**Stand-on robot car: product brief**

**What and why**
- A battery-driven toy for children. The rider stands on the tail of a sports car and drives from behind a robot figure made of the rest of the car.
- Families want the look of a transforming car. A working change of shape is optional.
- Mass-market product, 10,000 a year. Cost matters a lot.

**Rider and loads**
- Rider up to 30 kg, with eyes at least 1.15 m above the soles. Nothing ahead may stand higher than that.
- Standing surface at least 330 × 330 mm, proof load 600 N. Step-up at most 170 mm.
- A rider catching their balance puts 200 N on one handhold, sideways or backwards.

**Driving**
- 12 V, 90 W of drive, an hour's play per charge.
- Forward and back at no more than 4 km/h. Turns round in a hall 1.8 m wide.
- Climbs a short 5° ramp. Stands on it facing any way, with the rider anywhere on the deck.
- Used indoors and on dry paving.

**Size and mass**
- At most 1.0 m long and 0.85 m wide, everything included.
- At most 30 kg, for two adults to lift.

**Play and safety**
- Doors and arms can be posed by hand and stay put. Lamps and sounds.
- Where the driving hands rest, no moving gap may lie between 5 and 12 mm at any position.

**Must fit**
- Our sealed 12 V 7 Ah battery, 151 × 94 × 65 mm, and our charger with its 5.5 × 2.1 mm plug.

**Maker**
- A toy moulder with a small metal shop. Moulds should open in two parts, with side actions only as a rare exception.
- Assembly is by hand with ordinary tools.

**Design reasoning**

**A figure that stands fast**

The first question is whether the robot should fold into a car. Suppose it hinges at the ankles, 187 mm up and 445 mm ahead of the rear axle. The bonnet's nose is 858 mm above that hinge, so when folded it lies 858 mm ahead of it. With 314 mm of tail and outriggers the toy is then 1,617 mm long, against a limit of 1,000. The front axle would still be 302 mm up when the nose is 11 mm off the floor. The fold would also carry the controls away from the rider.

So the figure is rigid. Heels, knees and hips are moulded relief, and the front wheels hang under the bonnet and spin freely as ornaments. Doors and arms move by hand.

**Turning in a hall**

A steered front axle needs a linkage past the robot's feet and room to swing round. Instead each rear wheel has its own motor, and two 48 mm swivel casters carry the front. With the wheels turning opposite ways, the toy spins about the middle of its rear axle. The farthest point is a fist, about 730 mm away, so it needs 1.46 m.

Two sticks follow from this, one for each wheel. They give both hands a hold, 700 to 800 mm above the deck. A small spring-centred steering wheel between them is to slow the inner wheel, through firmware that this design doesn't include yet.

**Drive and battery**

A bought ride-on gearbox with a 45 W motor turns each 204 mm wheel at 85 rpm: π × 0.204 × 85 / 60 = 0.91 m/s, or 3.3 km/h. Toy and rider weigh about 54 kg. A 5° ramp takes 46 N and rolling about 16 N, so each wheel needs 62 × 0.102 / 2 = 3.2 N m. The drive gives 3 N m continuously and 9 at peak, which suits a short ramp.

Each motor has its own breaker, reversing relays and braking transistor on the controller. Releasing the power button drops the relays, which short the motors and brake them.

**A low deck over the battery**

The battery lies on its side in a bay between the rails, which leaves 45 mm under the bay. Standing on edge it would need 29 mm more: either the bay drops to 16 mm off the floor, or the step rises from 147 to 176 mm and misses its limit.

The tread plate is polypropylene (PP), 3 mm thick on a grid of ribs, eleven across and six along. The cross ribs are closest over the bay, where no tube lies under them. Rounded arches in the ribs pass the leads and the battery bar. Six more ribs stand the rear sill on the frame's rear tube, because every rider steps there first.

**One steel frame from axle to shoulders**

200 N pulled back at a grip, 888 mm up, makes 155 N m at the feet. Moulded legs would have to pass that through screwed seams at heel, knee and hip. A welded frame of 25 × 25 × 1.5 mm S235 tube carries it instead, and the shells are only screwed on. Each leg tube takes about half, the one nearer the grip a little more: 77 N m / 990 mm³ = 78 MPa. The single spine takes 71 N m at the hip, about 86 MPa at its cross hole. The joystick bolts to this frame, and its cover carries none of the pull. Its 8 × 14 mm lever sees 200 × 59 / 149 = 79 MPa sideways.

The 12 mm rear axle is among the most stressed pieces. With 600 N in mid deck each wheel carries about 296 N, 100 mm outside the rail: 29.6 N m / 170 mm³ = 174 MPa. With the load 120 mm to one side it is about 230. It is therefore C45, unwelded, held by two set collars so that it can be drawn out.

**Fingers at the sticks**

A flat-footed grip would close on its cover as it tilts. Here the grip's foot is a skirt of 28.5 mm radius over a fixed dome of 27 mm, both centred on the pivot. The 1.5 mm gap fore and aft stays the same over the 11° swing each way.

**Doors and arms that stay put**

Detents would hold only a few poses, so both use friction. A coil spring, squeezed 4.5 mm at about 73 N/mm, presses each moulded hub on a steel face with some 330 N. A door should slip at about 2.2 N m. It weighs about 4.3 N, so even hung wholly at its tip, 0.37 m out, it needs only 1.6. A steel lever in a fan-shaped recess ends each swing.

**Making 10,000 a year**

At this volume moulds pay for themselves. PP serves for deck, feet, wheels and dark parts, ABS for the grey and silver armour, and polycarbonate for lamp lenses. Leg, pelvis and torso shells are 2.5 mm thick with 1.5° of draft, parted on the plane of the tubes inside them, so two-part moulds suffice. The hub cap alone needs slides, for its hooks. All four wheels share the same two halves.

Tubes are sawn and drilled in a jig, plates stamped, pivots turned, and the frame welded and powder-coated whole. Battery, gearboxes, casters, joysticks, switches and speaker are bought.

**Leads, assembly and service**

Motor and battery leads stay in the closed bay, on the tray or between the rails. One 6 mm loom climbs the left leg to the console and crosses no moving joint.

The loom is clipped to the bare frame first. Running gear and deck follow, then leg shells, bonnet, console, sticks, dashboard and chest, arms and doors, and last the battery under its tread plate. The console is plugged in from the front before the chest closes. Screwdrivers, spanners, a hex key, a hand press and a glue gun suffice. For the battery, an adult removes four tread-plate screws and two bar screws.

**Check against the brief**

- **Size:** met. About 994 mm long from the outriggers' ends to the arms at their farthest reach, 734 mm wide over the doors, within 1,000 and 850.
- **Mass:** 24.3 kg by estimate against 30, to be weighed.
- **Sight line:** met. The door tips stand 1,037 mm above the deck, under the 1,150 allowed.
- **Deck and step:** met. 368 × 366 mm for 330 × 330, and 147 mm over the sill for at most 170.
- **600 N on the deck:** the axle holds near mid deck. With the load on a rear corner one wheel carries about 615 N, and 61.8 N m / 170 mm³ = 364 MPa is above the 340 or so at which normalised C45 yields. The axle must be ordered quenched and tempered, for at least 490, and that case tested. The tread plate is to be tested, since one arch corner is estimated at 27 MPa, close to PP's yield. By the same estimate a 30 kg rider causes 13 MPa there, about half that yield.
- **200 N on a grip:** lever, spine and legs hold a backward pull by calculation, at about 86 MPa against S235's 235. The moulded grip and the welds are to be tested, above all spine to hip tube, which a sideways pull loads hardest. Beside its cross hole the spine then sees 71 N m / 320 mm³ = 222 MPa, so it needs gussets unless the weld is shown to bridge the hole.
- **Turning:** met, 1.46 m in a hall of 1.8.
- **Speed:** 3.3 km/h at the rated 85 rpm. To be tested at light load and downhill, where the motors run faster. Above 104 rpm, or 4 km/h, they need more reduction.
- **Drive rating:** met, two 45 W motors at 12 V.
- **Ramp:** missed while the motors have no parking brake; the climb is to be tested. With the mass centre estimated 277 mm ahead of the axle, a rider over the deck's rear edge leaves about 7° before it tips back. An uphill start there uses that up, so the outriggers end 314 mm behind the axle and 32 mm off the floor, and catch the toy at about 6° of tilt. Ending at 188 mm and 44 mm up, they would catch it only at 14°. They clear the ramp's foot by 5 mm but may scrape on thresholds. Hard PP tyres may also slip on smooth floors, and with no parking brake the shorted motors may let the toy creep. Each motor needs a small spring-applied brake, which costs money and some charge. With only 6 mm free behind the motor, its shaft must come through the gearbox to carry a flat brake in the 22 mm beside the wheel. On the ramp each brake has to hold 46 × 0.102 / 2 = 2.3 N m at its wheel, and with the toy aslant and the rider at a front corner (mass centre 102 mm aside, 286 ahead) 46 × 0.102 × √((291 + 102)² + 286²) / 582 = 3.9; its size, its current and the longer shaft have to be worked out with the gearbox's maker.
- **Indoors and dry paving:** to be tested; tyres that slip there need a soft tread.
- **An hour's play:** to be tested. Level driving needs only 15 W at the wheels, but with both motors at 3 A the battery lasts about 40 minutes. If play draws that much, the client must be asked to allow a larger one.
- **Finger gaps:** missed in at least one place. At full forward a grip's head stays 13 mm from the torso; half a degree more makes it 12, so the joystick's stops need a closer tolerance. With 15° of swing it would come within 5.8 mm, so the joystick is bought with 11°. The skirt's lower edge, which closes from about 6 to 2.5 mm above the cover, its widest opening, estimated at 1.5 mm, and the steering rim's end notches need a finger probe. At 6 mm the edge misses, and on the side that lifts it opens to nearly 10 mm: a soft gaiter from grip to cover must close it off. To seat it, the cover must reach farther toward the rider, for it ends less than 2 mm beyond the tilted skirt.
- **Posing:** to be tested. Creep in the door liner may lower the slip to 1.9 N m, still enough.
- **Lamps, sounds, battery and charger plug:** provided for: four LEDs, a speaker, 0.8 mm round the battery, a 5.5 × 2.1 mm inlet.
- **Cost:** not costed; this must be done before release.

Two weak spots remain. Empty, the toy tips back under a push of 238 × 277 / 888 = 74 N at the grips. A child climbing on can pull that hard, so the outriggers reach back about as far as the 1.0 m limit lets them. Overturning the toy then takes at most 238 × (277 + 314) / 888 = 158 N; whether a climbing child pulls harder has to be tested. A child of 30 kg treading on one outrigger's end puts at most 294 N × 205 mm = 60 N m on its steel core, 60 N m / 368 mm³ = 163 MPa; the core's weld is to be tested. Both outriggers reach 190 mm behind the sill, where the rider steps down; whether children trip over them has to be tested. And the moulded flanks that stop the arms are not sized for a child hanging on a fist. They must be made to hold 30 kg there, which may take steel inserts.

The model that follows has no gaiters, no stick covers long enough to seat them, no motor brakes and no stronger arm stops. It can't be released until these and the firmware have been added and tested, and the outriggers and the spine's joint with the hip tube tested too.

design.py (build123d, millimetres) builds the pieces and their assembly, and ends with product, the parts list, where each made piece names the folder of its shop programs. Its other words: bodies: what moves as one, the first standing still; joins: how the copies of a body hold; joints: a tree, each at 0 in the pose drawn; stops: copies that meet at the end of a range; rolls: how it runs on the floor; cables: drawn only; order: each copy with the way it comes from, and how far; show: about six seconds of the product at work; along: threaded on before the wire is fixed; limbs: a latch, tab or flap that bends as part of its piece; carries: the load of its use; yearly: how many are made in a year; spec: the ratings, loads, sizes and flows of such a product; drives: what moves each axis; tools: tool points with their payload. Part 1 of 3:

FILE: design.py
"""Stand-on robot car: a child stands on the tail of a car and drives it by two sticks on the back of a robot figure.
x to the rider's right, y forward, z up; the origin lies on the floor under the rear axle.
Body mouldings are drawn on this grid, as vehicle panels are; pieces that are used in several places, about their own origin."""
import math
from functools import cache, partial
from itertools import combinations

from build123d import *


RIGHT, LEFT, FRONT, REAR, UP, DOWN = (1, 0, 0), (-1, 0, 0), (0, 1, 0), (0, -1, 0), (0, 0, 1), (0, 0, -1)
SIDES, HANDS = (1, -1), ("right", "left")

# Mouldings
WALL, DECK_WALL, DRAFT = 2.5, 3, 1.5
BOSS_D, PILOT_D, PILOT_DEEPEST, CLEAR_D = 7.8, 3.1, 33, 4.4  # for 3.9 tapping screws
SMALL_BOSS_D, SMALL_PILOT_D = 5.8, 2.3  # for 2.9 tapping screws
WELL_D, POST_WALL, POST_DRAFT, SEAT = 8.6, 1.7, 0.6, 2.5
NEST, NEST_PLAY = 2, 0.2  # a collar on each screw tube centres the boss of the other shell
LONG = 150  # longer than any post or rib; the wall that it meets ends it

# Steel
TUBE, TUBE_WALL, TUBE_R = 25, 1.5, 2.5
HALF = TUBE / 2
ROUND_D, ROUND_WALL = 20, 2
PLATE, BAR_T = 4, 3
SHAFT_D, PLAY = 12, 0.2
BUSH_D, FLANGE_D, FLANGE_T, BUSH_TIGHT, BUSH_TAPER = 16, 22, 2, 0.08, 0.14
THREAD_D, WASHER_T, AXLE_WASHER_T, WAVE_GAP = 10, 2, 2.5, 0.55
COLLAR_D, COLLAR_L, SET_SCREW = 22, 12, 6  # DIN 705 A 12, with its M6 x 6

# Wheels
WHEEL_D, WHEEL_W, TREADS, NOTCH = 204, 78, 26, 3
AXLE_Z = WHEEL_D / 2
REAR_WHEEL_X = 291
FRONT_WHEEL_X, FRONT_AXLE_Y, FRONT_AXLE_Z = 253, 330, 955
HUB_OUT, LUG_R, LUG_D, LUGS = 14, 22, 9, 6
CAP_D, CAP_SEAT, CAP_LIP, BEAD, HOOK_W = 40, 34, 5, 0.5, 12
WHEEL_SCREW_R, WHEEL_SCREWS, SPOKES = 84, 5, 5
REAR_FLOAT, FRONT_FLOAT = 1.7, 0.5  # end float: the rear takes up the scatter of welded frame, gearbox and hub, the front that of the hub alone
REAR_SHOULDER, FRONT_SHOULDER = (HUB_OUT + FLANGE_T + play for play in (REAR_FLOAT, FRONT_FLOAT))  # from a wheel's middle to its washer
END_L = 16  # a shaft's M10 end

# Base frame and drive
REAR_TUBE_Y, MID_TUBE_Y, LEG_Y = -97, 200, 445
RAIL_X, RAIL_ENDS = 178, (REAR_TUBE_Y - HALF, 470)
RAIL_TOP, RAIL_BOTTOM = AXLE_Z + HALF, AXLE_Z - HALF
CASTER_Y, CASTER_D, CASTER_TRAIL, CASTER_ARM = 560, 48, 16, (400, 520)
CASTER_TOP = RAIL_BOTTOM - TUBE - PLATE
GEARBOX_X, GEARBOX_W, GEARBOX_TAP = RAIL_X + HALF + PLATE, 35, 14
MOTOR_AT, MOTOR_D, MOTOR_L, GEARBOX_SCREW = (104, -42), 38, 57, (70, -34)  # y, z from the axle; 550 motor

# The figure stands fast: heels, knees and hips are moulded relief without pins, and its front wheels are ornaments that spin on fixed carriers.
# One welded frame runs from the rails up both legs to the shoulders
LEG_X, HIP_Z, HIP_TUBE_X, FOOT_Z = 135, 532, 152, 187
SHOULDER_X, SHOULDER_Z, TOP_TUBE_Z, TOP_TUBE_X = 205, 928, 1058, 195
SHOULDER_TUBE_Y = LEG_Y - TUBE

# Doors and arms are set by hand
DOOR_X, DOOR_SKIN_X, DOOR_Y, DOOR_Z, DOOR_HUB_X = 340, 359, 505, 925, 300
DOOR_SWING, DOOR_FAN_ANGLE, FLANGE_HALF = 60, 150, 18
ARM_X, ARM_Z, ARM_HALF, ARM_TILT, ARM_RANGE, ELBOW_Y, ELBOW_R = 241, 776, 58, -10, (-60, 20), -58, 41
STOP_RECESS, STOP_L, STOP_HALF = 4.5, 30, 13
ARM_HUB_X = ARM_X - ARM_HALF + STOP_RECESS
# Arms and doors turn on long moulded hubs. A spring presses each against a steel face with 330 N: an arm slips at 1.3 N m, a door at 2.2
PIVOT_D, PIVOT_L = 19, 26
SPRING_WIRE, SPRING_D, SPRING_COILS, SPRING_FREE, SPRING_L = 2.8, 19, 2, 19.5, 15
PIVOT_SHOULDER = PIVOT_L + AXLE_WASHER_T + SPRING_L

# Deck
DECK_Z, MAT_X, MAT_Y, TUB_RIM, LEDGE_Z, BEAM_Y = 144, 185, (-75, 293), 117, 250, 352
TRAY_Z, SKIRT_Z = RAIL_TOP + DECK_WALL, 86
BATTERY = (151, 94, 65)  # 12 V 7 Ah block on its side
BATTERY_PLAY, PAD, PAD_GAP = 0.8, (18, 60, 6), 4  # room all round for a block 1.5 oversize; a foam pad, squeezed by a third, takes up its height
BAY_X, BAY_Y, BAY_Z = 124, (14, 162), TRAY_Z - PAD_GAP - BATTERY[2]
BATTERY_X, BATTERY_Y = BATTERY[0] / 2 + BATTERY_PLAY - BAY_X, BAY_Y[0] + BATTERY[1] / 2 + BATTERY_PLAY
BOARD_T = 1.6
CONTROLLER, CONTROLLER_AT, BOARD_EDGE = (80, 136), (80, 88, BAY_Z + 9), 5
# The middle of each socket on the controller
CONTROLLER_SOCKETS = {"battery": (20, 62), "right motor": (18.5, 3), "left motor": (-19.5, 3), "loom": (-31, -12), "button": (-19, -12),
                      "charger": (-32, -28), "right lamp": (-20, -40), "left lamp": (-26, -50)}
POWER_PITCH, SIGNAL_PITCH = 5, 2.5  # XT30 and JST XH plugs
# The tread plate's cross ribs are closely spaced where no tube lies under them and they span from rail to rail
LONG_RIB_X, CROSS_RIB_Y = (-140, -70, 0, 35, 70, 140), (-48, -22, 2, 24, 46, 68, 93, 118, 142, MID_TUBE_Y, 245)
# The leads lie on the tray, under arches in these ribs, and drop through it inside the frame; the rib between the rear and the front leads is whole
CHANNEL_X, FRONT_SLOT_Y, REAR_SLOT_Y = (44, 65), (248, 287), (-70, -54)
REAR_ARCHES, FRONT_ARCHES, BAR_ARCHES = ((-60, 62), 6, 5), ((74, 260), 8, 5), ((-30, 190), BAR_T + 1, 4)  # reach in y, height, corner radius
ARCH_LEAN = 15
MOTOR_WAY, LAMP_WAY, WAY_D, DRAIN, DRAIN_D = (135, 132), (214, -82), 10, (-20, 145), 5
SILL_RIB_X, SILL_RIB_T, SILL_RIB_END = (32, 80, 128), 1.6, REAR_TUBE_Y + 9  # the leads pass ahead of their ends
OUTRIGGER_X, MESH_X, MESH_TOP = 148, 246, 212
BEAM_Z, POWER_AT, POWER_D = 184, (62, 330, 183), 20
CHEVRON_Y, CHEVRON_PITCH, CHEVRON_W = -58, 26, 7
TAIL_LED, HEAD_LED, LED_D = (227, -166, 232), (195, 565, 1013), 5  # where the flange of each seats

# Torso
BACK_Y, PANEL_Y, CONSOLE_Y = 365, 356, 376
CONSOLE, CONSOLE_Z, SWITCH_H = (100, 112), 793, 2.5
# On the board's back
CONSOLE_SOCKETS = {"loom": (0, -29), "right stick": (42, 17), "left stick": (-42, 17), "speaker": (0, 44), "steering": (42, -14), "right lamp": (42, 36), "left lamp": (-42, 36)}
KEYS = [(-24, 833, 13), (-24, 814, 12), (-24, 795, 12), (24, 833, 12), (24, 814, 8), (24, 795, 8), *((x, 779, 8) for x in (-24, -8, 8, 24))]  # x, z, diameter
BUTTONS = [(-29, 743, 15), (0, 743, 24), (29, 743, 15)]
STICK_X, STICK_Y, STICK_Z, STICK_SWING = 101, 313, 818, 11
STICK_PLATE_Y, STICK_SEAT_Z, STICK_FLANGE = 370, -20, (23, 15, 3)  # half width, half height and thickness
STICK_CASE = (11, -13, 16, 11)  # half width, rear, front and top of the joystick's frame, about its pivot
STICK_ARM_Z = -5  # the top of that frame's arm
POD_TOP = (289, 834)  # y, z of the rear edge of the pod's top
# Finger guard: the grip's skirt runs over a dome about the pivot, so the gap between them is the same at every angle
GUARD_R, GUARD_W, GUARD_GAP, GUARD_WALL, GUARD_RIB_T = 27, 34, 1.5, 2, 1.3
GUARD_PLAY, GUARD_SLOT_PLAY, GUARD_SEAT_PLAY = 0.5, 1, 0.1  # to the lever and the pod's top; in the pod's slot; on the joystick's frame
GUARD_HALF, GUARD_REAR, GUARD_END = 13.5, STICK_CASE[1] - 3, BACK_Y - STICK_Y - GUARD_SLOT_PLAY  # what stands in the pod's slot
GUARD_SEAT_DEPTH, TONGUE_SUNK, GUARD_LUG_X, GUARD_LUG_Y = 5, 1.2, 19, (25, 43)
THUMB_D, THUMB_Z, THUMB_TRAVEL, THUMB_CASE_D = 11, 126, 1.5, 16.5
ARC_Z, ARC_R, ARC_H, ARC_NOTCH_PITCH, WINDOW_X = 890, 80, 30, 22.5, 60
ARC_SWING, TRUNNION_D, SPINDLE_D, SPINDLE_FLAT = 12, 10, 8, 2.5
ARC_AT = (0, SHOULDER_TUBE_Y, ARC_Z - ARC_H / 2)
DASH_RIM = LEG_Y - HALF
LINER_X, LINER_Y, LINER_Z = 208, 340, 1076


def either_side(*points):
    return [(side * x, y, z) for side in SIDES for x, y, z in points]


def board_holes(size):
    return [(sx * (size[0] / 2 - BOARD_EDGE), sy * (size[1] / 2 - BOARD_EDGE)) for sx in SIDES for sy in SIDES]


# Screw joints, given where the two pieces bear on each other; handed ones for the right side
TUB_JOINTS = [(RAIL_X, y, RAIL_TOP) for y in (-55, 150, 270)]
MAT_JOINTS = either_side((90, -36, DECK_Z - 5), (90, 173, DECK_Z - 5))
TOE_JOINT, FOOT_JOINT = (RAIL_X, 503, RAIL_BOTTOM), (0, LEG_Y, RAIL_TOP)
OUTRIGGER_JOINTS = [(x, REAR_TUBE_Y, RAIL_BOTTOM) for x in (-11, 11)]
WING_JOINTS = [(216, -45, 305), (216, 90, 300), (216, 215, 268)]
MESH_JOINTS = [(x, -146, MESH_TOP) for x in (-26, 26)]
LENS_JOINT = (243, -168, 233)
INLET_JOINTS = [(x, -102, DECK_Z - 11) for x in (-20, 20)]
BAR_JOINTS = [(BATTERY_X, y, TRAY_Z) for y in (-16, 176)]
CONTROLLER_JOINTS = [(CONTROLLER_AT[0] + x, CONTROLLER_AT[1] + y, CONTROLLER_AT[2]) for x, y in board_holes(CONTROLLER)]
SHIN_JOINTS = [(180, LEG_Y + 7, 384), (63, LEG_Y, 288), (207, LEG_Y, 278)]
THIGH_JOINTS = [(180, LEG_Y, 602), (186, LEG_Y, 503), (82, LEG_Y, 501)]
SHIN_FIXES, THIGH_FIXES = ([(LEG_X, LEG_Y + HALF, z) for z in heights] for heights in ((250, 370), (505, 558)))
PELVIS_JOINTS = either_side((112, 372, 659), (50, 415, 590))
PELVIS_FIXES, CHEST_FIXES = ([(0, LEG_Y + HALF, z) for z in heights] for heights in ((580, 670), (745, 810, 870)))
BACK_JOINTS = either_side((149, LEG_Y + 8, 853), (93, LEG_Y + 8, 748))
BACK_FIXES = either_side((78, LEG_Y - HALF - TUBE, SHOULDER_Z))
DASH_FIXES = either_side((164, DASH_RIM, TOP_TUBE_Z))
BONNET_JOINTS = either_side((80, LEG_Y, TOP_TUBE_Z + HALF), (178, LEG_Y, TOP_TUBE_Z + HALF))
LINER_JOINTS = [(0, y, 0) for y in (-52, 52)]
CARRIER_SCREWS = [(-26, 30), (-26, -24)]  # y, z from the front axle
CARRIER_FACE, CARRIER_SEAT = 173, 175
POD_JOINTS = [(71, BACK_Y, 797), (139, BACK_Y, 799)]
STICK_SCREWS = [(x, z) for x in (-17.5, 17.5) for z in (-9, 9)]  # about the middle of the stick plate
STEERING_JOINTS = [(0, LEG_Y - HALF, z) for z in (834, 848)]
CONSOLE_JOINTS = [(x, CONSOLE_Y, CONSOLE_Z + z) for x, z in board_holes(CONSOLE)]
SPEAKER_JOINTS = either_side((60, 340, 1031))
LAMP_JOINT = (160, 574, 1008)
DOOR_JOINTS = [(DOOR_X - 7, y, z) for y, z in ((312, 1154), (272, 1060), (396, 892), (468, 1012))]
ARM_JOINTS = [(-26, 75, 17), (-26, 75, -17), (-8, 188, 0)]
GRIP_SCREW_Z, BLADE_T, BLADE_W = (55, 80), 8, 14
GRIP_SEAT = 3.5  # under a grip screw's head; it keeps the point clear of the other half's skin
GRIP_WEB_Z, GRIP_WEB_T = GUARD_R + GUARD_GAP + 0.5, 1.3
CLIP_REACH, CLIP_RISE = 10.5, 4.5  # cable clips
BASE_CLIP_X, LEG_CLIP_Z, SPINE_CLIPS = (20, -80), (225, 435), [(700, LEFT), (965, LEFT), (965, RIGHT)]
WHEEL_JOINTS = [(WHEEL_SCREW_R * math.cos(a), WHEEL_SCREW_R * math.sin(a), 0) for a in (2 * math.pi * k / WHEEL_SCREWS for k in range(WHEEL_SCREWS))]


# ---------------------------------------------------------------- faceted mouldings
def at_x(x, outline):
    return [(x, y, z) for y, z in outline]


def at_y(y, outline):
    return [(x, y, z) for x, z in outline]


def at_z(z, outline):
    return [(x, y, z) for x, y in outline]


def rect(a0, a1, b0, b1, cut=0):
    """The corners of a rectangle; cut chamfers them."""
    if not cut:
        return [(a0, b0), (a1, b0), (a1, b1), (a0, b1)]
    return [(a0 + cut, b0), (a1 - cut, b0), (a1, b0 + cut), (a1, b1 - cut), (a1 - cut, b1), (a0 + cut, b1), (a0, b1 - cut), (a0, b0 + cut)]


def flipped(corners, middle=0):
    return [(2 * middle - c[0], *c[1:]) for c in corners]


def both(corners, middle=0):
    """One body, the same on both sides of x = middle."""
    return corners + flipped(corners, middle)


def pair(*bodies, middle=0):
    """Each body, and its mirror image beyond x = middle."""
    return [*bodies, *(flipped(corners, middle) for corners in bodies)]


def dot(a, b):
    return a[0] * b[0] + a[1] * b[1] + a[2] * b[2]


def cross(a, b):
    return (a[1] * b[2] - a[2] * b[1], a[2] * b[0] - a[0] * b[2], a[0] * b[1] - a[1] * b[0])


def step(p, way, length):
    return tuple(a + length * b for a, b in zip(p, way))


def unit(v):
    return step((0, 0, 0), v, 1 / math.hypot(*v))


def against(way):
    return tuple(-a for a in way)


@cache
def facets(corners, pull, draft):
    """The planes (normal, distance) of a convex body that shows these corners toward pull. Its sides lean by draft at least."""
    points = sorted(set(corners))
    spans = [(a, step(b, a, -1), step(c, a, -1)) for a, b, c in combinations(points, 3)]
    spans += [(a, step(b, a, -1), pull) for a, b in combinations(points, 2)]
    lean, planes = math.sin(math.radians(draft)), []
    for a, u, v in spans:
        if math.hypot(*(n := cross(u, v))) < 1e-6:
            continue
        for normal in (unit(n), against(unit(n))):
            rise, far = dot(normal, pull), dot(normal, a)
            if rise < -1e-9 or any(dot(normal, p) > far + 1e-6 for p in points):
                continue
            if rise < lean:
                normal = step(step((0, 0, 0), unit(step(normal, pull, -rise)), math.sqrt(1 - lean * lean)), pull, lean)
                far = max(dot(normal, p) for p in points)
            if all(dot(normal, other) < 1 - 1e-6 for other, _ in planes):
                planes.append((normal, far))
    return planes


def block(corners, pull, foot, inset=0.0, draft=DRAFT):
    """A faceted, drafted solid from these corners back to the plane at foot, on the axis of pull. inset moves every facet inward."""
    planes = [(n, far - inset) for n, far in facets(tuple(corners), pull, draft)] + [(against(pull), -foot * sum(pull))]
    faces = []
    for normal, far in planes:
        u = unit(cross(normal, (0, 0, 1) if abs(normal[2]) < 0.9 else (1, 0, 0)))
        ring = [step(step(step((0, 0, 0), normal, far), u, 5000 * a), cross(normal, u), 5000 * b) for a, b in rect(-1, 1, -1, 1)]
        for other, limit in planes:
            if other is normal:
                continue
            out, kept = [dot(other, p) - limit for p in ring], []
            for p, q, a, b in zip(ring, ring[1:] + ring[:1], out, out[1:] + out[:1]):
                kept += [p] * (a <= 0) + ([step(p, step(q, p, -1), a / (a - b))] if a * b < 0 else [])
            ring = kept
        ring = [p for p, q in zip(ring, ring[1:] + ring[:1]) if math.dist(p, q) > 1e-6]
        if len(ring) > 2:
            faces.append(Face(Wire.make_polygon(ring)))
    return Solid(Shell(faces))


def pocket(corners, pull, grown=0.0, draft=DRAFT, reach=300):
    """What a recess with these corners on its floor takes away, out toward pull."""
    floor = min(dot(c, pull) for c in corners)
    return block(corners, against(pull), (floor + reach) * sum(pull), -grown, draft)


def cone(start, way, length, d, draft=0.0):
    """A round pin from start along way; it widens from d by draft."""
    if not draft:
        return Solid.make_cylinder(d / 2, length, Plane(start, z_dir=way))
    return Solid.make_cone(d / 2, d / 2 + length * math.tan(math.radians(draft)), length, Plane(start, z_dir=way))


def slab(x0, x1, y0, y1, z0, z1):
    return Solid.make_box(x1 - x0, y1 - y0, z1 - z0, Plane((x0, y0, z0)))


def armour(pull, rim, lumps, pockets=(), wall=0.0):
    """The outer body of faceted lumps less their recesses; with wall, the room inside it."""
    with BuildPart() as body:
        add([block(corners, pull, rim - sum(pull) * bool(wall), wall) for corners in lumps])
        if pockets:
            add([pocket(corners, pull, wall) for corners in pockets], mode=Mode.SUBTRACT)
    return body.part


def room_above(room, p, pull):
    return max(dot(step(tuple(hit), p, -1), pull) for hit, _ in room.find_intersection_points(Axis(p, pull)))


def pilot(mouth, way, depth, d=PILOT_D):
    """The cored hole in which a tapping screw cuts its thread."""
    return cone(step(mouth, way, -0.2), way, depth + 0.2, d, -POST_DRAFT)


def sunk_hole(p, way, depth, seat=SEAT):
    """Clearance through a post's floor at p, and room for head and driver behind it."""
    return [cone(step(p, way, seat), way, depth, WELL_D, POST_DRAFT), cone(step(p, way, -1), way, seat + 2, CLEAR_D)]


def rib(outline, tip, pull):
    """A rib with this outline at its tip; it thickens toward the wall that it hangs from."""
    return pocket(tip(outline), pull, draft=POST_DRAFT, reach=LONG)


def nest(p, pull):
    """The collar that stands out from a screw tube's floor at p, and the tapered seat in it for the other shell's boss."""
    return cone(step(p, pull, -NEST), pull, NEST + 1, WELL_D + 2 * POST_WALL - 0.4, DRAFT), cone(p, against(pull), NEST + 1, BOSS_D + NEST_PLAY, 6)


def hollowed(form, pull, rim, wall=WALL, bosses=(), small_bosses=(), wells=(), nests=(), lamps=(), ribs=(), well_floor=SEAT):
    """The shell form(0) less form(wall), open at rim, with its ribs and screw posts.
    bosses: where a screw enters a post from inside. wells: where the floor of a sunk screw tube bears on its neighbour.
    nests: wells with a collar. lamps: where an LED seats in the neck of a flared cup."""
    outer, room = form(0), form(wall)
    posts, holes, level = [], [], rim * sum(pull)
    for points, d, core in ((bosses, BOSS_D, PILOT_D), (small_bosses, SMALL_BOSS_D, SMALL_PILOT_D)):
        for p in points:
            depth = room_above(room, p, pull)
            posts.append((p, LONG, d))
            holes.append(pilot(p, pull, min(depth, PILOT_DEEPEST), core))
    for p in (*wells, *nests):
        posts.append((p, LONG, WELL_D + 2 * POST_WALL))
        holes += sunk_hole(p, pull, LONG, well_floor)
    collars = [nest(p, pull) for p in nests]
    holes += [seat for _, seat in collars]
    for p in lamps:
        ribs = [*ribs, cone(p, pull, 20, LED_D + 3.4, 15)]
        holes += [cone(step(p, pull, -1), pull, 5, LED_D + 0.1), cone(step(p, pull, 3), pull, 17, LED_D + 0.1, 20)]
    with BuildPart() as space:
        add(room)
        if posts or ribs:
            add([*(cone(p, pull, length, d, POST_DRAFT) for p, length, d in posts), *ribs], mode=Mode.SUBTRACT)
    with BuildPart() as shell:
        add(outer)
        add(space.part, mode=Mode.SUBTRACT)
        if proud := [cone(p, pull, level - dot(p, pull), d, POST_DRAFT) for p, _, d in posts if dot(p, pull) < level] + [collar for collar, _ in collars]:
            add(proud)
        if holes:
            add(holes, mode=Mode.SUBTRACT)
    return shell.part


def pivot_hub(face, pull, *ribs):
    """For hollowed: the hub that stands inward from a pivot's face, and the ribs, given in y and z, that tie it to the walls."""
    tip = step(face, pull, -PIVOT_L)
    return [cone(tip, pull, LONG, PIVOT_D, POST_DRAFT), *(rib(outline, partial(at_x, step(tip, pull, 5)[0]), pull) for outline in ribs)]


def pivot_bore(face, pull):
    """Cored from both ends."""
    return [cone(step(face, pull, -PIVOT_L / 2), way, PIVOT_L / 2 + 1, SHAFT_D + PLAY, POST_DRAFT) for way in (pull, against(pull))]


def fan(half, swing):
    """The outline of the recess in which a stop lever of this half width swings, along the first axis; its flanks end the swing."""
    a = math.radians(swing / 2)
    flank = [(s * math.cos(a) - half * math.sin(a), s * math.sin(a) + half * math.cos(a)) for s in (-2 * half / 3, STOP_L + 2)]
    return [(s, side * t) for side in SIDES for s, t in (*flank, (STOP_L + 5, 14))]


def faceted(pull, rim, lumps, pockets=(), **features):
    return hollowed(partial(armour, pull, rim, lumps, pockets), pull, rim, **features)


def mirrored(piece):
    return mirror(piece, Plane.YZ)


def turned(outline, axis=Axis.Z, plane=Plane.XZ):
    """A solid of revolution from a half section."""
    with BuildPart() as part:
        with BuildSketch(plane):
            with BuildLine():
                Polyline(*outline, close=True)
            make_face()
        revolve(axis=axis)
    return part.part


def prism(corners, way):
    return Solid.extrude(Face(Wire.make_polygon(corners)), way)


# ---------------------------------------------------------------- deck and tail
def make_tub():
    mat_x, (mat_y0, mat_y1) = MAT_X + 1, (MAT_Y[0] - 1, MAT_Y[1] + 1)
    sill = both(at_z(DECK_Z + 3, [(204, -117), (204, 320)]) + at_z(139, [(208, -123.5), (208, 320)]))
    side = at_z(LEDGE_Z, rect(196, 232, -100, 268)) + at_z(140, rect(186, 235, -120, 325)) + at_z(175, [(190, 318), (234, 318)])
    beam = at_z(BEAM_Z, rect(38, 232, 299, BEAM_Y - 2)) + at_z(132, [(-14, 297), (-14, BEAM_Y - 1)]) + at_z(162, [(258, 300), (258, BEAM_Y - 1.3)])
    fin = at_z(205, [(196, -100), (207, -100)]) + at_z(138, rect(194, 206.5, -160, -100))
    tray = at_z(TRAY_Z, rect(-mat_x, mat_x, mat_y0, mat_y1))
    bay = at_z(BAY_Z, rect(-BAY_X, BAY_X, *BAY_Y))
    on_wall = lambda y0, y1, z, deep: at_z(z, rect(180, 186 + (z - 140) / 11 + deep, y0, y1))
    louvres = [on_wall(y, y + 7, 205, 1.4) for y in range(70, 190, 14)] + [on_wall(-55, 5, z, 0.8) for z in (212, 224, 236)] + [on_wall(25, 215, 230, 1.2), on_wall(22, 56, 205, 1.4)]
    # The rim clears rails and gearboxes, and drops to a skirt ahead of the wheels
    under = Part() + [block(at_z(TUB_RIM, rect(-300, 300, -200, 138)), UP, 0), block(at_z(TUB_RIM, rect(-215, 215, -190, 400)), UP, 0), slab(-290, 290, -190, 390, 0, SKIRT_Z)]
    with BuildPart() as tub:
        add(faceted(UP, BAY_Z - 12, [sill, *pair(side, beam, fin)], [tray, bay], wall=DECK_WALL, bosses=INLET_JOINTS))
        add(under - slab(-mat_x - 4, mat_x + 4, mat_y0 - 4, mat_y1 + 3.05, 0, TUB_RIM), mode=Mode.SUBTRACT)
        add([pocket(corners, UP, draft=0.6, reach=26) for corners in pair(*louvres)], mode=Mode.SUBTRACT)
        add([cone((0, mat_y0 + 5, DECK_Z + 1.8), UP, 5, 22, 10), cone(step(POWER_AT, UP, -6), UP, 10, POWER_D + 0.2), cone(POWER_AT, UP, 2, 30, 45),
             *(cone(p, UP, 2, 12, 10) for p in either_side((155, 309, BEAM_Z - 1.4)))], mode=Mode.SUBTRACT)
        # Arches for the drive hubs and the seat of the charging inlet
        add([cone((side * 225, 0, AXLE_Z), (side, 0, 0), 20, 68) for side in SIDES] + [pocket(at_z(DECK_Z - 4, rect(-14, 14, -130, -116)), DOWN)], mode=Mode.SUBTRACT)
        # The rider steps on over the sill: ribs stand it on the rear tube
        sill_ribs = [at_z(RAIL_TOP, rect(x - SILL_RIB_T / 2, x + SILL_RIB_T / 2, REAR_TUBE_Y - HALF, SILL_RIB_END))
                     + at_z(TUB_RIM + 3, rect(x - SILL_RIB_T / 2, x + SILL_RIB_T / 2, -126, SILL_RIB_END)) for x in SILL_RIB_X]
        add([block(corners, DOWN, DECK_Z + DECK_WALL, draft=POST_DRAFT) & block(sill, UP, SKIRT_Z, DECK_WALL / 2) for corners in pair(*sill_ribs)])
        # Posts for wings, tread plate, battery bar and controller; stops for the battery
        wings = either_side(*WING_JOINTS)
        seat_x, seat_y = (middle + size / 2 + BATTERY_PLAY + 0.2 for middle, size in zip((BATTERY_X, BATTERY_Y), BATTERY))
        add([cone(p, DOWN, p[2] - LEDGE_Z + 1, WELL_D + 2 * POST_WALL, POST_DRAFT) for p in wings]
            + [cone(p, DOWN, p[2] - TRAY_Z + 1, BOSS_D, POST_DRAFT) for p in MAT_JOINTS]
            + [cone(step(p, DOWN, 12), UP, 10, BOSS_D, POST_DRAFT) for p in BAR_JOINTS]
            + [cone(p, DOWN, p[2] - BAY_Z + 1, SMALL_BOSS_D, POST_DRAFT) for p in CONTROLLER_JOINTS]
            + [block(at_z(BAY_Z + 8, outline), UP, BAY_Z - 1) for outline in (
                rect(BATTERY_X - 45, BATTERY_X + 45, seat_y, seat_y + 1.6), rect(seat_x, seat_x + 1.6, BATTERY_Y - 30, BATTERY_Y + 30))])
        add([hole for p in wings for hole in sunk_hole(p, DOWN, p[2] - LEDGE_Z + 5)]
            + [pilot(p, DOWN, 22) for p in MAT_JOINTS] + [pilot(p, DOWN, 13) for p in BAR_JOINTS]
            + [pilot(p, DOWN, 9.5, SMALL_PILOT_D) for p in CONTROLLER_JOINTS]
            + [cone(step(p, DOWN, 1), UP, 5, CLEAR_D) for p in either_side(*TUB_JOINTS)], mode=Mode.SUBTRACT)
        # Ways for the leads, all above the frame's underside; the bay is closed but for a drain
        add([cone(p, DOWN, DECK_WALL + 1, WAY_D) for p in either_side((*MOTOR_WAY, TRAY_Z + 0.5), (*LAMP_WAY, LEDGE_Z + 0.5))]
            + [slab(*CHANNEL_X, *slot, RAIL_TOP - 1, TRAY_Z + 1) for slot in (FRONT_SLOT_Y, REAR_SLOT_Y)] + [cone((*DRAIN, BAY_Z + 1), DOWN, 5, DRAIN_D)], mode=Mode.SUBTRACT)
    return tub.part


def rib_arches(sides, reach, height, radius):
    """A way through the tread plate's cross ribs, with round corners; sides: its width at the crown."""
    (x0, x1), crown, flare = sides, TRAY_Z + height, (height + 1) * math.tan(math.radians(ARCH_LEAN))
    with BuildPart() as way:
        with BuildSketch(Plane.XZ.offset(-reach[0])) as section:
            Polygon((x0 - flare, TRAY_Z - 1), (x1 + flare, TRAY_Z - 1), (x1, crown), (x0, crown), align=None)
            fillet(section.vertices().group_by(Axis.Y)[-1], radius)
        extrude(amount=reach[1] - reach[0], dir=FRONT)
    return way.part


def make_tread_plate():
    top = at_z(DECK_Z, rect(-MAT_X + 0.7, MAT_X - 0.7, MAT_Y[0] + 0.7, MAT_Y[1] - 0.7, 4))
    grid = [rect(x - 1, x + 1, MAT_Y[0] - 5, MAT_Y[1] + 5) for x in LONG_RIB_X]
    grid += [rect(-MAT_X - 5, MAT_X + 5, y - 1, y + 1) for y in CROSS_RIB_Y]
    with BuildPart() as plate:
        add(faceted(UP, TRAY_Z, [top], wall=DECK_WALL, wells=MAT_JOINTS, ribs=[rib(r, partial(at_z, TRAY_Z - 2), UP) for r in grid]))
        add([rib_arches((BATTERY_X - 12, BATTERY_X + 12), *BAR_ARCHES), rib_arches(CHANNEL_X, *REAR_ARCHES), rib_arches(CHANNEL_X, *FRONT_ARCHES)], mode=Mode.SUBTRACT)
        with BuildSketch(Plane.XY.offset(DECK_Z)):
            for y in range(CHEVRON_Y - 7 * CHEVRON_PITCH, MAT_Y[1] - 10, CHEVRON_PITCH):
                Polygon((0, y), (200, y + 200), (200, y + 200 + CHEVRON_W), (0, y + CHEVRON_W), (-200, y + 200 + CHEVRON_W), (-200, y + 200), align=None)
            with Locations((0, sum(MAT_Y) / 2)):
                Rectangle(2 * MAT_X - 8, MAT_Y[1] - MAT_Y[0] - 8, mode=Mode.INTERSECT)
            with Locations(*(p[:2] for p in MAT_JOINTS)):
                Circle(6, mode=Mode.SUBTRACT)
        extrude(amount=1.2)
        add([cone(p, UP, 1, 4.8, 10) for p in either_side((98, 30, DECK_Z - 0.6), (94, 206, DECK_Z - 0.6))], mode=Mode.SUBTRACT)
    return plate.part


def make_foot_cover():
    rear, rim = BEAM_Y + 3.5, CASTER_TOP + 2
    foot = (at_z(FOOT_Z, rect(36, 236, rear, 438)) + at_z(130, [(-14, rear - 1.5), (-14, 443)]) + at_z(164, [(259, rear - 0.7), (259, 412)])
            + at_z(100, [(50, 522), (228, 522)]) + at_z(72, [(-14, 512), (50, 545), (232, 545)]))
    toe = at_z(88, [(92, 480), (218, 480), (92, 545), (130, 576), (208, 576), (218, 550)]) + at_z(72, [(78, 480), (229, 480), (78, 555), (122, 598), (216, 598), (229, 560)])
    over_frame = block(at_z(TUB_RIM + 5, rect(-225, 225, 340, 365)), UP, 0)
    instep = at_z(FOOT_Z, rect(56, 214, 400, 468)) + at_z(110, [(70, 505), (200, 505)])
    slot = at_z(FOOT_Z + 1, rect(LEG_X - HALF - 2, LEG_X + HALF + 0.5, 330, LEG_Y + HALF + 1))  # slides over the leg tube, under the heel
    with BuildPart() as cover:
        add(faceted(UP, rim, pair(foot, toe, instep), wells=either_side(TOE_JOINT), bosses=[FOOT_JOINT]))
        add([over_frame, prism(at_x(-300, [(300, 0), (470, 0), (470, rim), (430, SKIRT_Z), (300, SKIRT_Z)]), (600, 0, 0))], mode=Mode.SUBTRACT)
        add([block(corners, UP, 80) for corners in pair(slot)], mode=Mode.SUBTRACT)
    return cover.part


def make_outrigger():
    root_y = REAR_TUBE_Y - HALF - 0.9
    root = both(at_z(110, [(42, root_y), (42, -120)]) + at_z(94, [(31, -129)]))
    skid = both(at_z(96, [(24, -114)]) + at_z(89, [(28.5, -114)]) + at_z(56, [(17, -312)]) + at_z(50, [(21, -314)]))
    flange = at_z(RAIL_BOTTOM, rect(-25, 25, -124, REAR_TUBE_Y + HALF))
    with BuildPart() as outrigger:
        add(faceted(UP, 32, [root, skid, flange]))
        add(prism(at_x(-60, [(-70, 20), (-70, 63), (-124, 63), (-285, 32), (-285, 20)]), (120, 0, 0)), mode=Mode.SUBTRACT)
        add([prism(corners, (0, 70, 0)) for corners in pair(at_y(-140, [(29.6, 60), (33, 82), (60, 82), (60, 60)]))], mode=Mode.SUBTRACT)
        add([prism(at_y(-126, rect(side * 20.5, side * 23, 92.5, 94.8)), (-side * 6.4, -182, -36.8)) for side in SIDES])  # a bead along each edge
        core_way = pocket(at_z(RAIL_BOTTOM + 0.4, rect(-5.5, 5.5, root_y - 5, -70)), DOWN, reach=30)  # for the steel core and its weld
        add([core_way, *(cone(step(p, UP, 1), DOWN, 5, CLEAR_D) for p in OUTRIGGER_JOINTS)], mode=Mode.SUBTRACT)
    return outrigger.part


# y, then the fender's section from inside out: x and z of inner edge, shoulder and waist
FENDER = [(-250, 188, 262, 250, 256, 266, 232), (-135, 192, 276, 254, 270, 286, 236), (-60, 204, 284, 268, 279, 297, 244),
          (25, 216, 284, 279, 280, 302, 248), (125, 232, 266, 283, 264, 300, 238), (250, 275, 233, 288, 232, 294, 218)]
LENS = [(204, -165), (246, -141), (256, -141), (263, -172), (260, -214)]


def on_tail(outline, lift=0.0):
    """Points on the sloping facet that carries the tail lamp."""
    return [(x, y, 262 + 0.2 * (x - 255) + 0.42 * (y + 139) + lift) for x, y in outline]


def inset(outline, by):
    """A convex outline, drawn clockwise, with every side moved inward."""
    lines = []
    for (a0, b0), (a1, b1) in zip(outline, outline[1:] + outline[:1]):
        na, nb = (v / math.hypot(a1 - a0, b1 - b0) for v in (b1 - b0, a0 - a1))
        lines.append((na, nb, na * a0 + nb * b0 + by))
    return [((c * e - b * f) / (a * e - b * d), (a * f - c * d) / (a * e - b * d)) for (a, b, c), (d, e, f) in zip(lines[-1:] + lines, lines)]


def wing_form(wall):
    sections = [Wire.make_polygon(at_y(y, inset([(xi - 6, SKIRT_Z - 20), (xi, zi), (xs, zs), (xw, zw), (xw + 5, SKIRT_Z - 20)], wall))) for y, xi, zi, xs, zs, xw, zw in FENDER]
    plan = on_tail([(199.5, -169), (264, -229), (330, -229), (330, -60), (202, -60)]) + at_z(330, [(205, 236), (330, 236)])
    crest = ([(205, 280, 284), (205, 130, 336), (205, 30, 360), (204, -55, 351), (201, -134, 266), (240, -116, 278), (220, -20, 344), (224, 130, 322), (224, 280, 276)]
             + at_z(LEDGE_Z, [(196, 288), (196, -138), (244, -118), (244, 200), (240, 288)]) + at_z(205, [(256, 200), (256, 290)]))
    intake = at_z(222, rect(226, 290, 40, 226))
    scoop = [(270, 112, 266), (257, 31, 270), (246, 31, 283), (269, 31, 281)]
    step_behind = [(251, 35, 277), (272, 35, 277), (248, -5, 278.5), (263, -5, 278.5)]
    foot = SKIRT_Z - bool(wall)
    with BuildPart() as form:
        add(Solid.make_loft(sections))
        add(block(plan, UP, foot, wall), mode=Mode.INTERSECT)
        add([block(corners, UP, foot, wall) for corners in (crest, intake)])
        add([pocket(scoop, UP, wall), pocket(step_behind, UP, wall), pocket(on_tail(LENS, -1.6), UP, wall, reach=45)], mode=Mode.SUBTRACT)
    return form.part


@cache
def make_wing_right():
    with BuildPart() as wing:
        add(hollowed(wing_form, UP, SKIRT_Z, bosses=[*WING_JOINTS, *((MESH_X + x, y, z) for x, y, z in MESH_JOINTS)], wells=[step(LENS_JOINT, DOWN, SEAT)], lamps=[TAIL_LED]))
        with BuildSketch(Plane.YZ.offset(150)):
            with Locations((0, AXLE_Z)):
                Circle(WHEEL_D / 2 + 14)
            Polygon((-300, 0), (120, 0), (WHEEL_D / 2 + 14, AXLE_Z), (0, MESH_TOP), (-300, MESH_TOP), align=None)
        extrude(amount=200, mode=Mode.SUBTRACT)
        add(block(at_z(LEDGE_Z, rect(180, 235, -112, 320)), UP, 60), mode=Mode.SUBTRACT)  # sits over the tub's side
    return wing.part


def make_wing_left():
    return mirrored(make_wing_right())


def flat_lens(corners, pull, joint):
    """A flat lens on these corners, with one screw boss behind it."""
    with BuildPart() as part:
        add(cone(joint, pull, 40, BOSS_D, POST_DRAFT))
        add(prism([step(c, pull, 1) for c in corners], step((0, 0, 0), pull, 60)), mode=Mode.SUBTRACT)
        add(plate := prism(corners, step((0, 0, 0), pull, WALL)))
        add(pilot(joint, pull, room_above(plate, joint, pull) - WALL), mode=Mode.SUBTRACT)
    return part.part


@cache
def make_tail_lens_right():
    return flat_lens(on_tail(inset(LENS, 0.4), -1.6), UP, LENS_JOINT)


def make_tail_lens_left():
    return mirrored(make_tail_lens_right())


def make_mesh_insert():
    face, rim, pitch, outline = -158, -127, 9.6, rect(-35, 35, 124, MESH_TOP + 8)
    top = lambda y: MESH_TOP + (y - MESH_JOINTS[0][1]) * math.tan(math.radians(POST_DRAFT))
    shelf = prism(at_x(-50, [(y, top(y) - WALL) for y in (-170, -120)] + [(-120, 230), (-170, 230)]), (100, 0, 0))
    with BuildPart() as mesh:
        add(faceted(REAR, rim, [at_y(face, outline)]))
        add(shelf & block(at_y(face, outline), REAR, rim))
        add(prism(at_x(-50, [(y, top(y)) for y in (-170, -120)] + [(-120, 230), (-170, 230)]), (100, 0, 0)), mode=Mode.SUBTRACT)
        with BuildSketch(Plane.XZ.offset(-face - 5)):
            with Locations(*((pitch * (i + row % 2 / 2), 133 + row * pitch * 0.87) for row in range(9) for i in range(-2 - row % 2, 3))):
                RegularPolygon(3.7, 6, major_radius=False, rotation=30)
        extrude(amount=8, mode=Mode.SUBTRACT)
        add([slab(x - CLEAR_D / 2, x + CLEAR_D / 2, y - CLEAR_D / 2, rim + 1, z - 5, z + 1) for x, y, z in MESH_JOINTS]
            + [pocket(at_y(face + WALL + 3, rect(-31, 31, 110, 130)), FRONT)], mode=Mode.SUBTRACT)
    return mesh.part


# ---------------------------------------------------------------- wheels, about their axis z
def tyre_half(hub_top, outside=(), inside=()):
    """Half of a wheel, parted at z = 0; outside and inside: its dish between tyre and hub, as (radius, z)."""
    r, w, band = WHEEL_D / 2, WHEEL_W / 2, 11
    floor = r - 1.6
    with BuildPart() as half:
        with BuildSketch(Plane.XZ):
            with BuildLine():
                Polyline((floor - WALL - 1.2, w - 8), (floor - WALL - 0.4, 0), (floor - 0.4, 0), (floor, band), (floor, band + NOTCH), (floor - 1, w - 8))
                RadiusArc((floor - 1, w - 8), (floor - 9, w), -8.2)
                Polyline((floor - 9, w), *outside, (BUSH_D / 2, hub_top), (BUSH_D / 2 - BUSH_TAPER, hub_top - HUB_OUT), *([(8.4, 0)] if hub_top > HUB_OUT else []), (10.4, 0), (11, hub_top - WALL), *inside, (floor - 9, w - WALL))
                RadiusArc((floor - 9, w - WALL), (floor - WALL - 1.2, w - 8), 5.6)
            make_face()
        revolve(axis=Axis.Z)
        add(tread(r, w, band, floor))
    return half.part


@cache
def tread(r, w, band, floor):
    """The ring of tread blocks, each with a sipe at the shoulder and a notch toward the centre band."""
    pitch = 360 / TREADS
    groove = lambda z, half: pocket(at_z(z, rect(r - 12, r + 1, -half, half)), UP, draft=0.8, reach=w)
    with BuildPart() as one:
        with BuildSketch(Plane.XZ.rotated((0, 0, -pitch / 2))):
            with BuildLine():
                Polyline((r - 6.4, w - 1.8), (floor - 4.2, w - 3.4), (floor - 2.2, w - 8), (floor - 1, band), (r, band), (r - 1.2, w - 8))
                RadiusArc((r - 1.2, w - 8), (r - 6.4, w - 1.8), -8)
            make_face()
        revolve(axis=Axis.Z, revolution_arc=pitch)
        add([*(groove(0, 1.1).rotate(Axis.Z, side * pitch / 2) for side in SIDES), groove(w - 16, 1), slab(r - 12, r + 1, -1.5, 1.5, 0, band + NOTCH)], mode=Mode.SUBTRACT)
    return [one.part.rotate(Axis.Z, pitch * (k + 0.25)) for k in range(TREADS)]


def make_wheel_inner():
    w = WHEEL_W / 2
    with BuildPart() as half:
        add(tyre_half(w))
        collars, seats = zip(*(nest(p, UP) for p in WHEEL_JOINTS))
        add([*collars, *(cone(p, UP, w - 1, WELL_D + 2 * POST_WALL, POST_DRAFT) for p in WHEEL_JOINTS)])
        lugs = [tuple(place.position) for place in PolarLocations(LUG_R, LUGS).local_locations]  # sockets for the drive hub
        add([cone(step(p, UP, w - 11), UP, 10, LUG_D + 4.4, POST_DRAFT) for p in lugs])
        add([*seats, *(hole for p in WHEEL_JOINTS for hole in sunk_hole(p, UP, w))] + [cone(step(p, UP, w - 12), UP, 13, LUG_D + 0.2, POST_DRAFT) for p in lugs], mode=Mode.SUBTRACT)
    return half.part


def make_wheel_outer():
    w, dish, cap = WHEEL_W / 2, 26, CAP_D / 2  # rim and spokes
    outside = [(80, w), (78, w - 2), (75, w - 2), (71, dish), (cap + 3.2, dish), (cap + 2.8, CAP_SEAT), (cap, CAP_SEAT), (cap, CAP_SEAT - CAP_LIP), (cap + BEAD + 0.1, CAP_SEAT - CAP_LIP - BEAD), (cap - 0.6, HUB_OUT)]
    inside = [(cap + 1.8, HUB_OUT - WALL), (cap + 2.4, dish - WALL), (73, dish - WALL), (77, w - 4.5), (79, w - 4.5), (81, w - WALL)]
    spoke = at_z(w - 5, [(cap + 1, 4), (cap + 1, 5.6), (76, 13), (76, 14.6)])
    with BuildPart() as half:
        add(tyre_half(HUB_OUT, outside, inside))
        blades = [block([(x, side * y, z) for x, y, z in spoke], UP, dish - 1, draft=4) & cone((0, 0, 0), UP, w - 1, 2 * 63, 20) for side in SIDES]
        add([blade.rotate(Axis.Z, 360 / SPOKES * k) for k in range(SPOKES) for blade in blades] + [cone(p, UP, w - 1, BOSS_D, POST_DRAFT) for p in WHEEL_JOINTS])
        add([pilot(p, UP, PILOT_DEEPEST) for p in WHEEL_JOINTS], mode=Mode.SUBTRACT)
    return half.part


def make_hub_cap():
    """Two hooks snap behind the lip of the wheel or door, and two arcs centre it"""
    r, top, thick = CAP_D / 2 - 0.1, CAP_SEAT, 1.2
    crest, end = top - CAP_LIP - BEAD - 0.1, top - CAP_LIP - 4.5
    hook = [(r, top), (r, top - CAP_LIP), (r + BEAD + 0.1, crest), (r - 0.5, end), (r - thick + 0.1, end), (r - thick - 0.1, top)]
    arc = [(r, top), (r - 0.1, top - CAP_LIP), (r - thick, top - CAP_LIP), (r - thick - 0.1, top)]
    with BuildPart() as cap:
        add(turned([(0, top + 3.5), (r - 4, top + 3.5), (r + 3.2, top + 1.5), (r + 3.3, top), (r - 2, top), (r - 5, top + 1.5), (0, top + 1.5)]))
        add([*(turned(hook) & slab(-HOOK_W / 2, HOOK_W / 2, -CAP_D, CAP_D, 0, top)).solids(), *(turned(arc) & slab(-CAP_D, CAP_D, -13, 13, 0, top)).solids()])
    return cap.part


def make_wheel_bush():
    """The flange stands on z = 0, the shank points down."""
    r, big, small = (SHAFT_D + PLAY) / 2, (BUSH_D + BUSH_TIGHT) / 2, (BUSH_D + BUSH_TIGHT) / 2 - BUSH_TAPER
    return turned([(r + 1.2 * BUSH_TAPER, FLANGE_T), (FLANGE_D / 2, FLANGE_T), (FLANGE_D / 2, 0), (big, 0), (small, 0.5 - HUB_OUT), (small - 0.4, -HUB_OUT), (r, -HUB_OUT)])


# ---------------------------------------------------------------- legs and pelvis, parted on the plane of the leg tubes
def on_leg(*layers):
    """A lump that is the same on both sides of the right leg's tube, from layers of (y, outline)."""
    return both([corner for y, outline in layers for corner in at_y(y, outline)], LEG_X)


def gate_dimple(x, y, z):
    return cone((x, y + 0.9, z), REAR, 3, 6, 45) - cone((x, y + 0.1, z), FRONT, 2, 2.6, 20)


SHAFT_RIM, CALF_RIM = (LEG_Y, [(51, FOOT_Z + 0.3), (51, 340)]), (LEG_Y, [(48, 318), (48, 376), (84, 436)])
COLLAR_RIM, NECK_RIM = (LEG_Y, [(96, 420), (96, 455)]), (LEG_Y, [(102, 440), (102, 490)])
THIGH_RIM = (LEG_Y, [(88, 468), (66, 494), (66, 580), (82, 624)])
FLANK_PLATE = at_y(LEG_Y, rect(178, 207.5, 514, 564))


def shin_openings(pull, depth):
    """Sole and knee are open for tube and loom"""
    return [pocket(at_y(LEG_Y + depth, rect(LEG_X - HALF - 2, LEG_X + HALF + 0.5, z0, z1)), against(pull), draft=0.6) for z0, z1 in ((180, 197), (482, 500))]

@cache
def make_shin_rear_right():
    shaft = on_leg((374, [(70, 189.5), (70, 336)]), (396, [(53, 189), (53, 338)]), SHAFT_RIM)
    calf = on_leg((378, [(62, 326), (62, 382), (99, 430)]), (404, [(50, 320), (50, 375), (86, 434)]), CALF_RIM)
    collar = on_leg((358, [(115, 431), (115, 452)]), (371, [(99, 426), (99, 453)]), COLLAR_RIM)
    neck = on_leg((381, [(112, 442), (112, 488)]), (389, [(104, 442), (104, 488.5)]), NECK_RIM)
    heel = at_y(303, rect(99, 179, 192.5, 269)) + at_y(312, rect(86, 190, 192.5, 268)) + at_y(313, [(99, 280), (177, 280)]) + at_y(355, rect(76, 194, 192.5, 305) + [(87, 315), (183, 315)])
    tongue = on_leg((318, [(125, 296), (125, 356)]), (324, [(120, 280), (120, 356), (125, 369)]), (355, [(119, 380)]))
    cheek = at_y(340, [(57, 331), (107, 331), (107, 393), (57, 385)]) + at_y(362, [(89, 417), (106, 417)]) + at_y(376, [(53, 329), (53, 380)])
    pad = at_y(328, rect(73, 92, 351, 370)) + at_y(341, rect(66, 99, 341, 376))
    throat = on_leg((359.5, [(116, 394), (116, 433)]), (366, [(110, 394), (110, 433)]))
    back = on_leg((362, [(90, 290), (94, 396)]), (367, [(103, 440)]))
    recess = at_y(316, [(117, 214), (159, 214), (117, 249), (159, 249)]) + at_y(302, rect(113, 163, 201, 256, 3))
    with BuildPart() as shin:
        add(faceted(REAR, LEG_Y, [shaft, calf, collar, neck, heel, tongue, throat, back, *pair(cheek, pad, middle=LEG_X)], [recess], nests=SHIN_JOINTS))
        add([block(at_y(378.5, rect(x0, x1, 452.5, 487)), REAR, 382) for x0, x1 in ((116, 130), (140, 154))] + [cone((138, 309.5, 206.5), unit((0, -1, 1)), 3, 10, -47)])
        vents = [at_y(y, rect(70, x, 222, 268)) for y, x in ((322, 85.2), (332, 82.9), (342, 80.6))]
        add([*shin_openings(REAR, -22), gate_dimple(138, 316, 233), pocket(at_y(304, [(131, 255), (145, 255), (138, 265)]), REAR),
             *(pocket(corners, REAR, reach=9) for corners in vents)], mode=Mode.SUBTRACT)
    return shin.part


def make_shin_rear_left():
    return mirrored(make_shin_rear_right())


@cache
def make_shin_front_right():
    shaft = on_leg((466, [(72, 188), (72, 336)]), (478, [(84, 290), (84, 336)]), (456, [(53, 188), (53, 338)]), SHAFT_RIM)
    calf = on_leg((486, [(88, 330), (88, 385), (108, 424)]), (464, [(52, 321), (52, 374), (87, 433)]), CALF_RIM)
    collar = on_leg((478, [(110, 424), (110, 452)]), COLLAR_RIM)
    neck = on_leg((468, [(110, 442), (110, 489)]), NECK_RIM)
    guard = on_leg((502, [(119, 398), (119, 430)]), (484, [(104, 388), (104, 432), (120, 449), (122, 345)]))
    blade = on_leg((488, [(128, 300), (128, 335)]), (470, [(124, 215)]), (477, [(118, 335)]))
    with BuildPart() as shin:
        add(faceted(FRONT, LEG_Y, [shaft, calf, collar, neck, guard, blade], bosses=SHIN_JOINTS, wells=SHIN_FIXES))
        add(shin_openings(FRONT, 13), mode=Mode.SUBTRACT)
    return shin.part


def make_shin_front_left():
    return mirrored(make_shin_front_right())


def hip_way(pull):
    """The hip tube and the loom above it pass from thigh to pelvis"""
    return at_y(LEG_Y + sum(pull) * (ROUND_D / 2 + 1), rect(52, 74, HIP_Z - ROUND_D / 2 - 1, HIP_Z + 21))


def thigh_openings(pull, knee):
    """The knee's neck enters from below, the hip tube from the inner side."""
    return [pocket(at_y(LEG_Y + knee, rect(100, 170, 440, 493)), against(pull)), pocket(hip_way(pull), against(pull))]


@cache
def make_thigh_rear_right():
    thigh = (at_y(355, rect(90, 172, 492, 583)) + at_y(371, rect(73, 189, 498, 575) + [(92, 482), (174, 482)])
             + at_y(400, [(84, 622), (174, 622)]) + on_leg((412, [(89, 470), (67.5, 495), (67.5, 579), (83, 622.5)]), THIGH_RIM))
    hinge = at_y(366, rect(86, 111, 570, 598)) + at_y(396, rect(86, 111, 570, 620))
    panel = at_y(359, rect(103, 158, 480, 568))
    notch = at_y(394, rect(112, 137, 597, 640))
    flank = at_y(392, rect(180, 200, 516, 562)) + at_y(402, [(205, 520), (205, 558)]) + FLANK_PLATE
    with BuildPart() as shell:
        add(faceted(REAR, LEG_Y, [thigh, hinge, flank], [panel, notch], nests=THIGH_JOINTS))
        add([*thigh_openings(REAR, -69), gate_dimple(122, 359, 545)], mode=Mode.SUBTRACT)
    return shell.part


def make_thigh_rear_left():
    return mirrored(make_thigh_rear_right())


@cache
def make_thigh_front_right():
    thigh = on_leg((492, [(98, 502), (98, 586)]), (472, [(94, 474), (71, 498), (71, 578), (88, 616)]), THIGH_RIM)
    plate = on_leg((500, [(118, 516), (112, 574)]), (491, [(110, 506), (103, 582)]))
    with BuildPart() as shell:
        add(faceted(FRONT, LEG_Y, [thigh, plate, at_y(466, rect(180, 207, 520, 558)) + FLANK_PLATE], bosses=THIGH_JOINTS, wells=THIGH_FIXES))
        add(thigh_openings(FRONT, 25), mode=Mode.SUBTRACT)
    return shell.part


def make_thigh_front_left():
    return mirrored(make_thigh_front_right())


BELT_RIM, WAIST_RIM, CROTCH_RIM = ([(x, LEG_Y, z) for x, z in outline] for outline in ([(159, 641), (159, 674)], [(148, 650), (148, 683), (130, 694), (80, 708)], [(63, 665), (63, 514), (52, 507)]))


def waist_way(pull):
    """For spine and loom"""
    return pocket(at_y(LEG_Y + sum(pull) * 17, rect(-24, 24, 698, 720)), against(pull))


def make_pelvis_rear():
    belt = both(at_y(335, [(113, 645), (113, 670)]) + at_y(370, [(153, 644), (153, 671)]) + BELT_RIM)
    waist = both([(30, 306, 689), (84, 322, 690), (114, 343, 686), (134, 372, 686), (78, 356, 705.5), (118, 341, 676), (142, 374, 676), (30, 306, 655), (112, 342, 655)] + WAIST_RIM)
    buckle = both(at_y(290, [(28, 631), (28, 672)]) + at_y(294, [(28, 681)]) + at_y(305, [(28, 690), (37, 626), (37, 680)]) + at_y(335, [(29, 574), (37, 580)]) + at_y(LEG_Y, [(30, 515)]))
    wing = [(25, 302, 622), (25, 302, 661), (86, 314, 654), (86, 314, 686), (86, 320, 691), (25, 308, 667)]
    strip = [(25, 313, 606), (25, 313, 614), (74, 324, 631), (74, 324, 638), (25, 319, 653), (74, 330, 665)]
    crotch = both(at_y(388, [(59, 660), (59, 560), (40, 548)]) + at_y(425, [(62, 522), (50, 516)]) + CROTCH_RIM)
    stud = [(99, 356, 703), (120, 362, 704), (95, 341, 688), (124, 356, 688), (95, 345, 675), (124, 356, 675)]
    with BuildPart() as pelvis:
        add(faceted(REAR, LEG_Y, [belt, waist, buckle, crotch, *pair(wing, strip, stud)], bosses=PELVIS_JOINTS))
        add([waist_way(REAR), *(pocket(corners, FRONT) for corners in pair(hip_way(REAR)))], mode=Mode.SUBTRACT)
    return pelvis.part


def make_pelvis_front():
    belt = both(at_y(500, [(112, 645), (112, 671)]) + at_y(478, [(152, 643), (152, 672)]) + BELT_RIM)
    waist = both(at_y(504, [(70, 655), (70, 702)]) + at_y(478, [(138, 655), (134, 686)]) + WAIST_RIM)
    stud = at_y(462, rect(98, 122, 675, 705.6))
    crotch = both(at_y(496, [(59, 662), (59, 516), (48, 510)]) + CROTCH_RIM)
    buckle = both(at_y(520, [(26, 620), (26, 676)]) + at_y(504, [(40, 610), (40, 690)]) + at_y(497, [(18, 535)]))
    with BuildPart() as pelvis:
        add(faceted(FRONT, LEG_Y, [belt, waist, crotch, buckle, *pair(stud)], wells=PELVIS_FIXES, nests=PELVIS_JOINTS))
        add([waist_way(FRONT), *(pocket(corners, REAR) for corners in pair(hip_way(FRONT)))], mode=Mode.SUBTRACT)
    return pelvis.part


# ---------------------------------------------------------------- torso
RIB_RIM, FLANK_RIM, TRUNK_RIM, SOCKET_RIM = ([(x, LEG_Y, z) for x, z in outline] for outline in (
    [(145, 830), (145, 946)], [(165, 884), (165, 795), (133, 766), (103, 733)], [(77, 709), (77, 780)], [(168, 756), (168, 812)]))


def arm_shaft_way():
    return cone((-180, LEG_Y, ARM_Z), RIGHT, 360, SHAFT_D + 1)


def make_torso_back():
    panel = both(at_y(BACK_Y, [(138, 834), (138, 943.5)]) + at_y(BACK_Y + 4, [(142.5, 833), (142.5, 943.7)]) + RIB_RIM)
    flank = both(at_y(BACK_Y, [(162, 838), (162, 798), (130, 772), (72, 765)]) + at_y(BACK_Y + 10, [(162.5, 880), (100, 737)]) + FLANK_RIM)
    trunk = both(at_y(BACK_Y - 2, [(64, 730), (64, 776)]) + at_y(PANEL_Y, [(73, 711.5), (73, 720)]) + TRUNK_RIM)
    socket = both(at_y(LEG_Y - 26, [(166, 762), (166, 806)]) + SOCKET_RIM)
    bezel = both(at_y(PANEL_Y - 4, [(40, 766), (40, 851)]) + at_y(BACK_Y + 1, [(55, 760), (55, 850), (47, 860)]))
    bar = both(at_y(PANEL_Y - 2, [(52, 731), (52, 755), (47, 725.5), (47, 761)]))
    frame = both(at_y(BACK_Y - 2, [(72, 840), (72, 915), (66, 921)]))
    recesses = [at_y(PANEL_Y, rect(-35, 35, 771, 846)), at_y(PANEL_Y, rect(-48, 48, 729, 757, 4))]
    window = rect(-WINDOW_X, WINDOW_X, ARC_Z - ARC_H / 2 - 1.5, ARC_Z + ARC_H / 2 + 1.5)
    # Under each pod the stick's flange and its lead pass through to the frame
    (wide, high, _), seat = STICK_FLANGE, STICK_Z + STICK_SEAT_Z
    sticks = [at_y(BACK_Y + WALL + 0.5, outline) for outline in (rect(STICK_X - wide - 2, STICK_X + wide + 2, seat - high - 1.5, seat + high + 2), rect(STICK_X - 4, STICK_X + 4, seat, STICK_Z + 5))]
    with BuildPart() as back:
        add(faceted(REAR, LEG_Y, [panel, flank, trunk, socket, bezel, bar, frame], recesses, small_bosses=CONSOLE_JOINTS, wells=BACK_FIXES, nests=BACK_JOINTS))
        add([cone((x, PANEL_Y - 1.4, z), FRONT, 2, d + 5, 10) for x, z, d in BUTTONS])
        add([cone((x, PANEL_Y - 2, z), FRONT, 5.5, d + 0.6) for x, z, d in KEYS + BUTTONS]
            + [cone(step(p, REAR, 1), FRONT, 5, CLEAR_D) for p in either_side(*POD_JOINTS)]
            + [pocket(corners, REAR, reach=8) for corners in (at_y(BACK_Y + 1, window), *pair(*sticks))]
            + [arm_shaft_way(), waist_way(REAR),
               *(pocket(corners, FRONT) for corners in pair(at_y(LEG_Y - HALF - TUBE - 2, rect(130, 160, SHOULDER_Z - 14, 960)))),
               pocket(at_y(LEG_Y - HALF - TUBE - 16, rect(-36, 36, 938, 960)), FRONT)], mode=Mode.SUBTRACT)
    return back.part
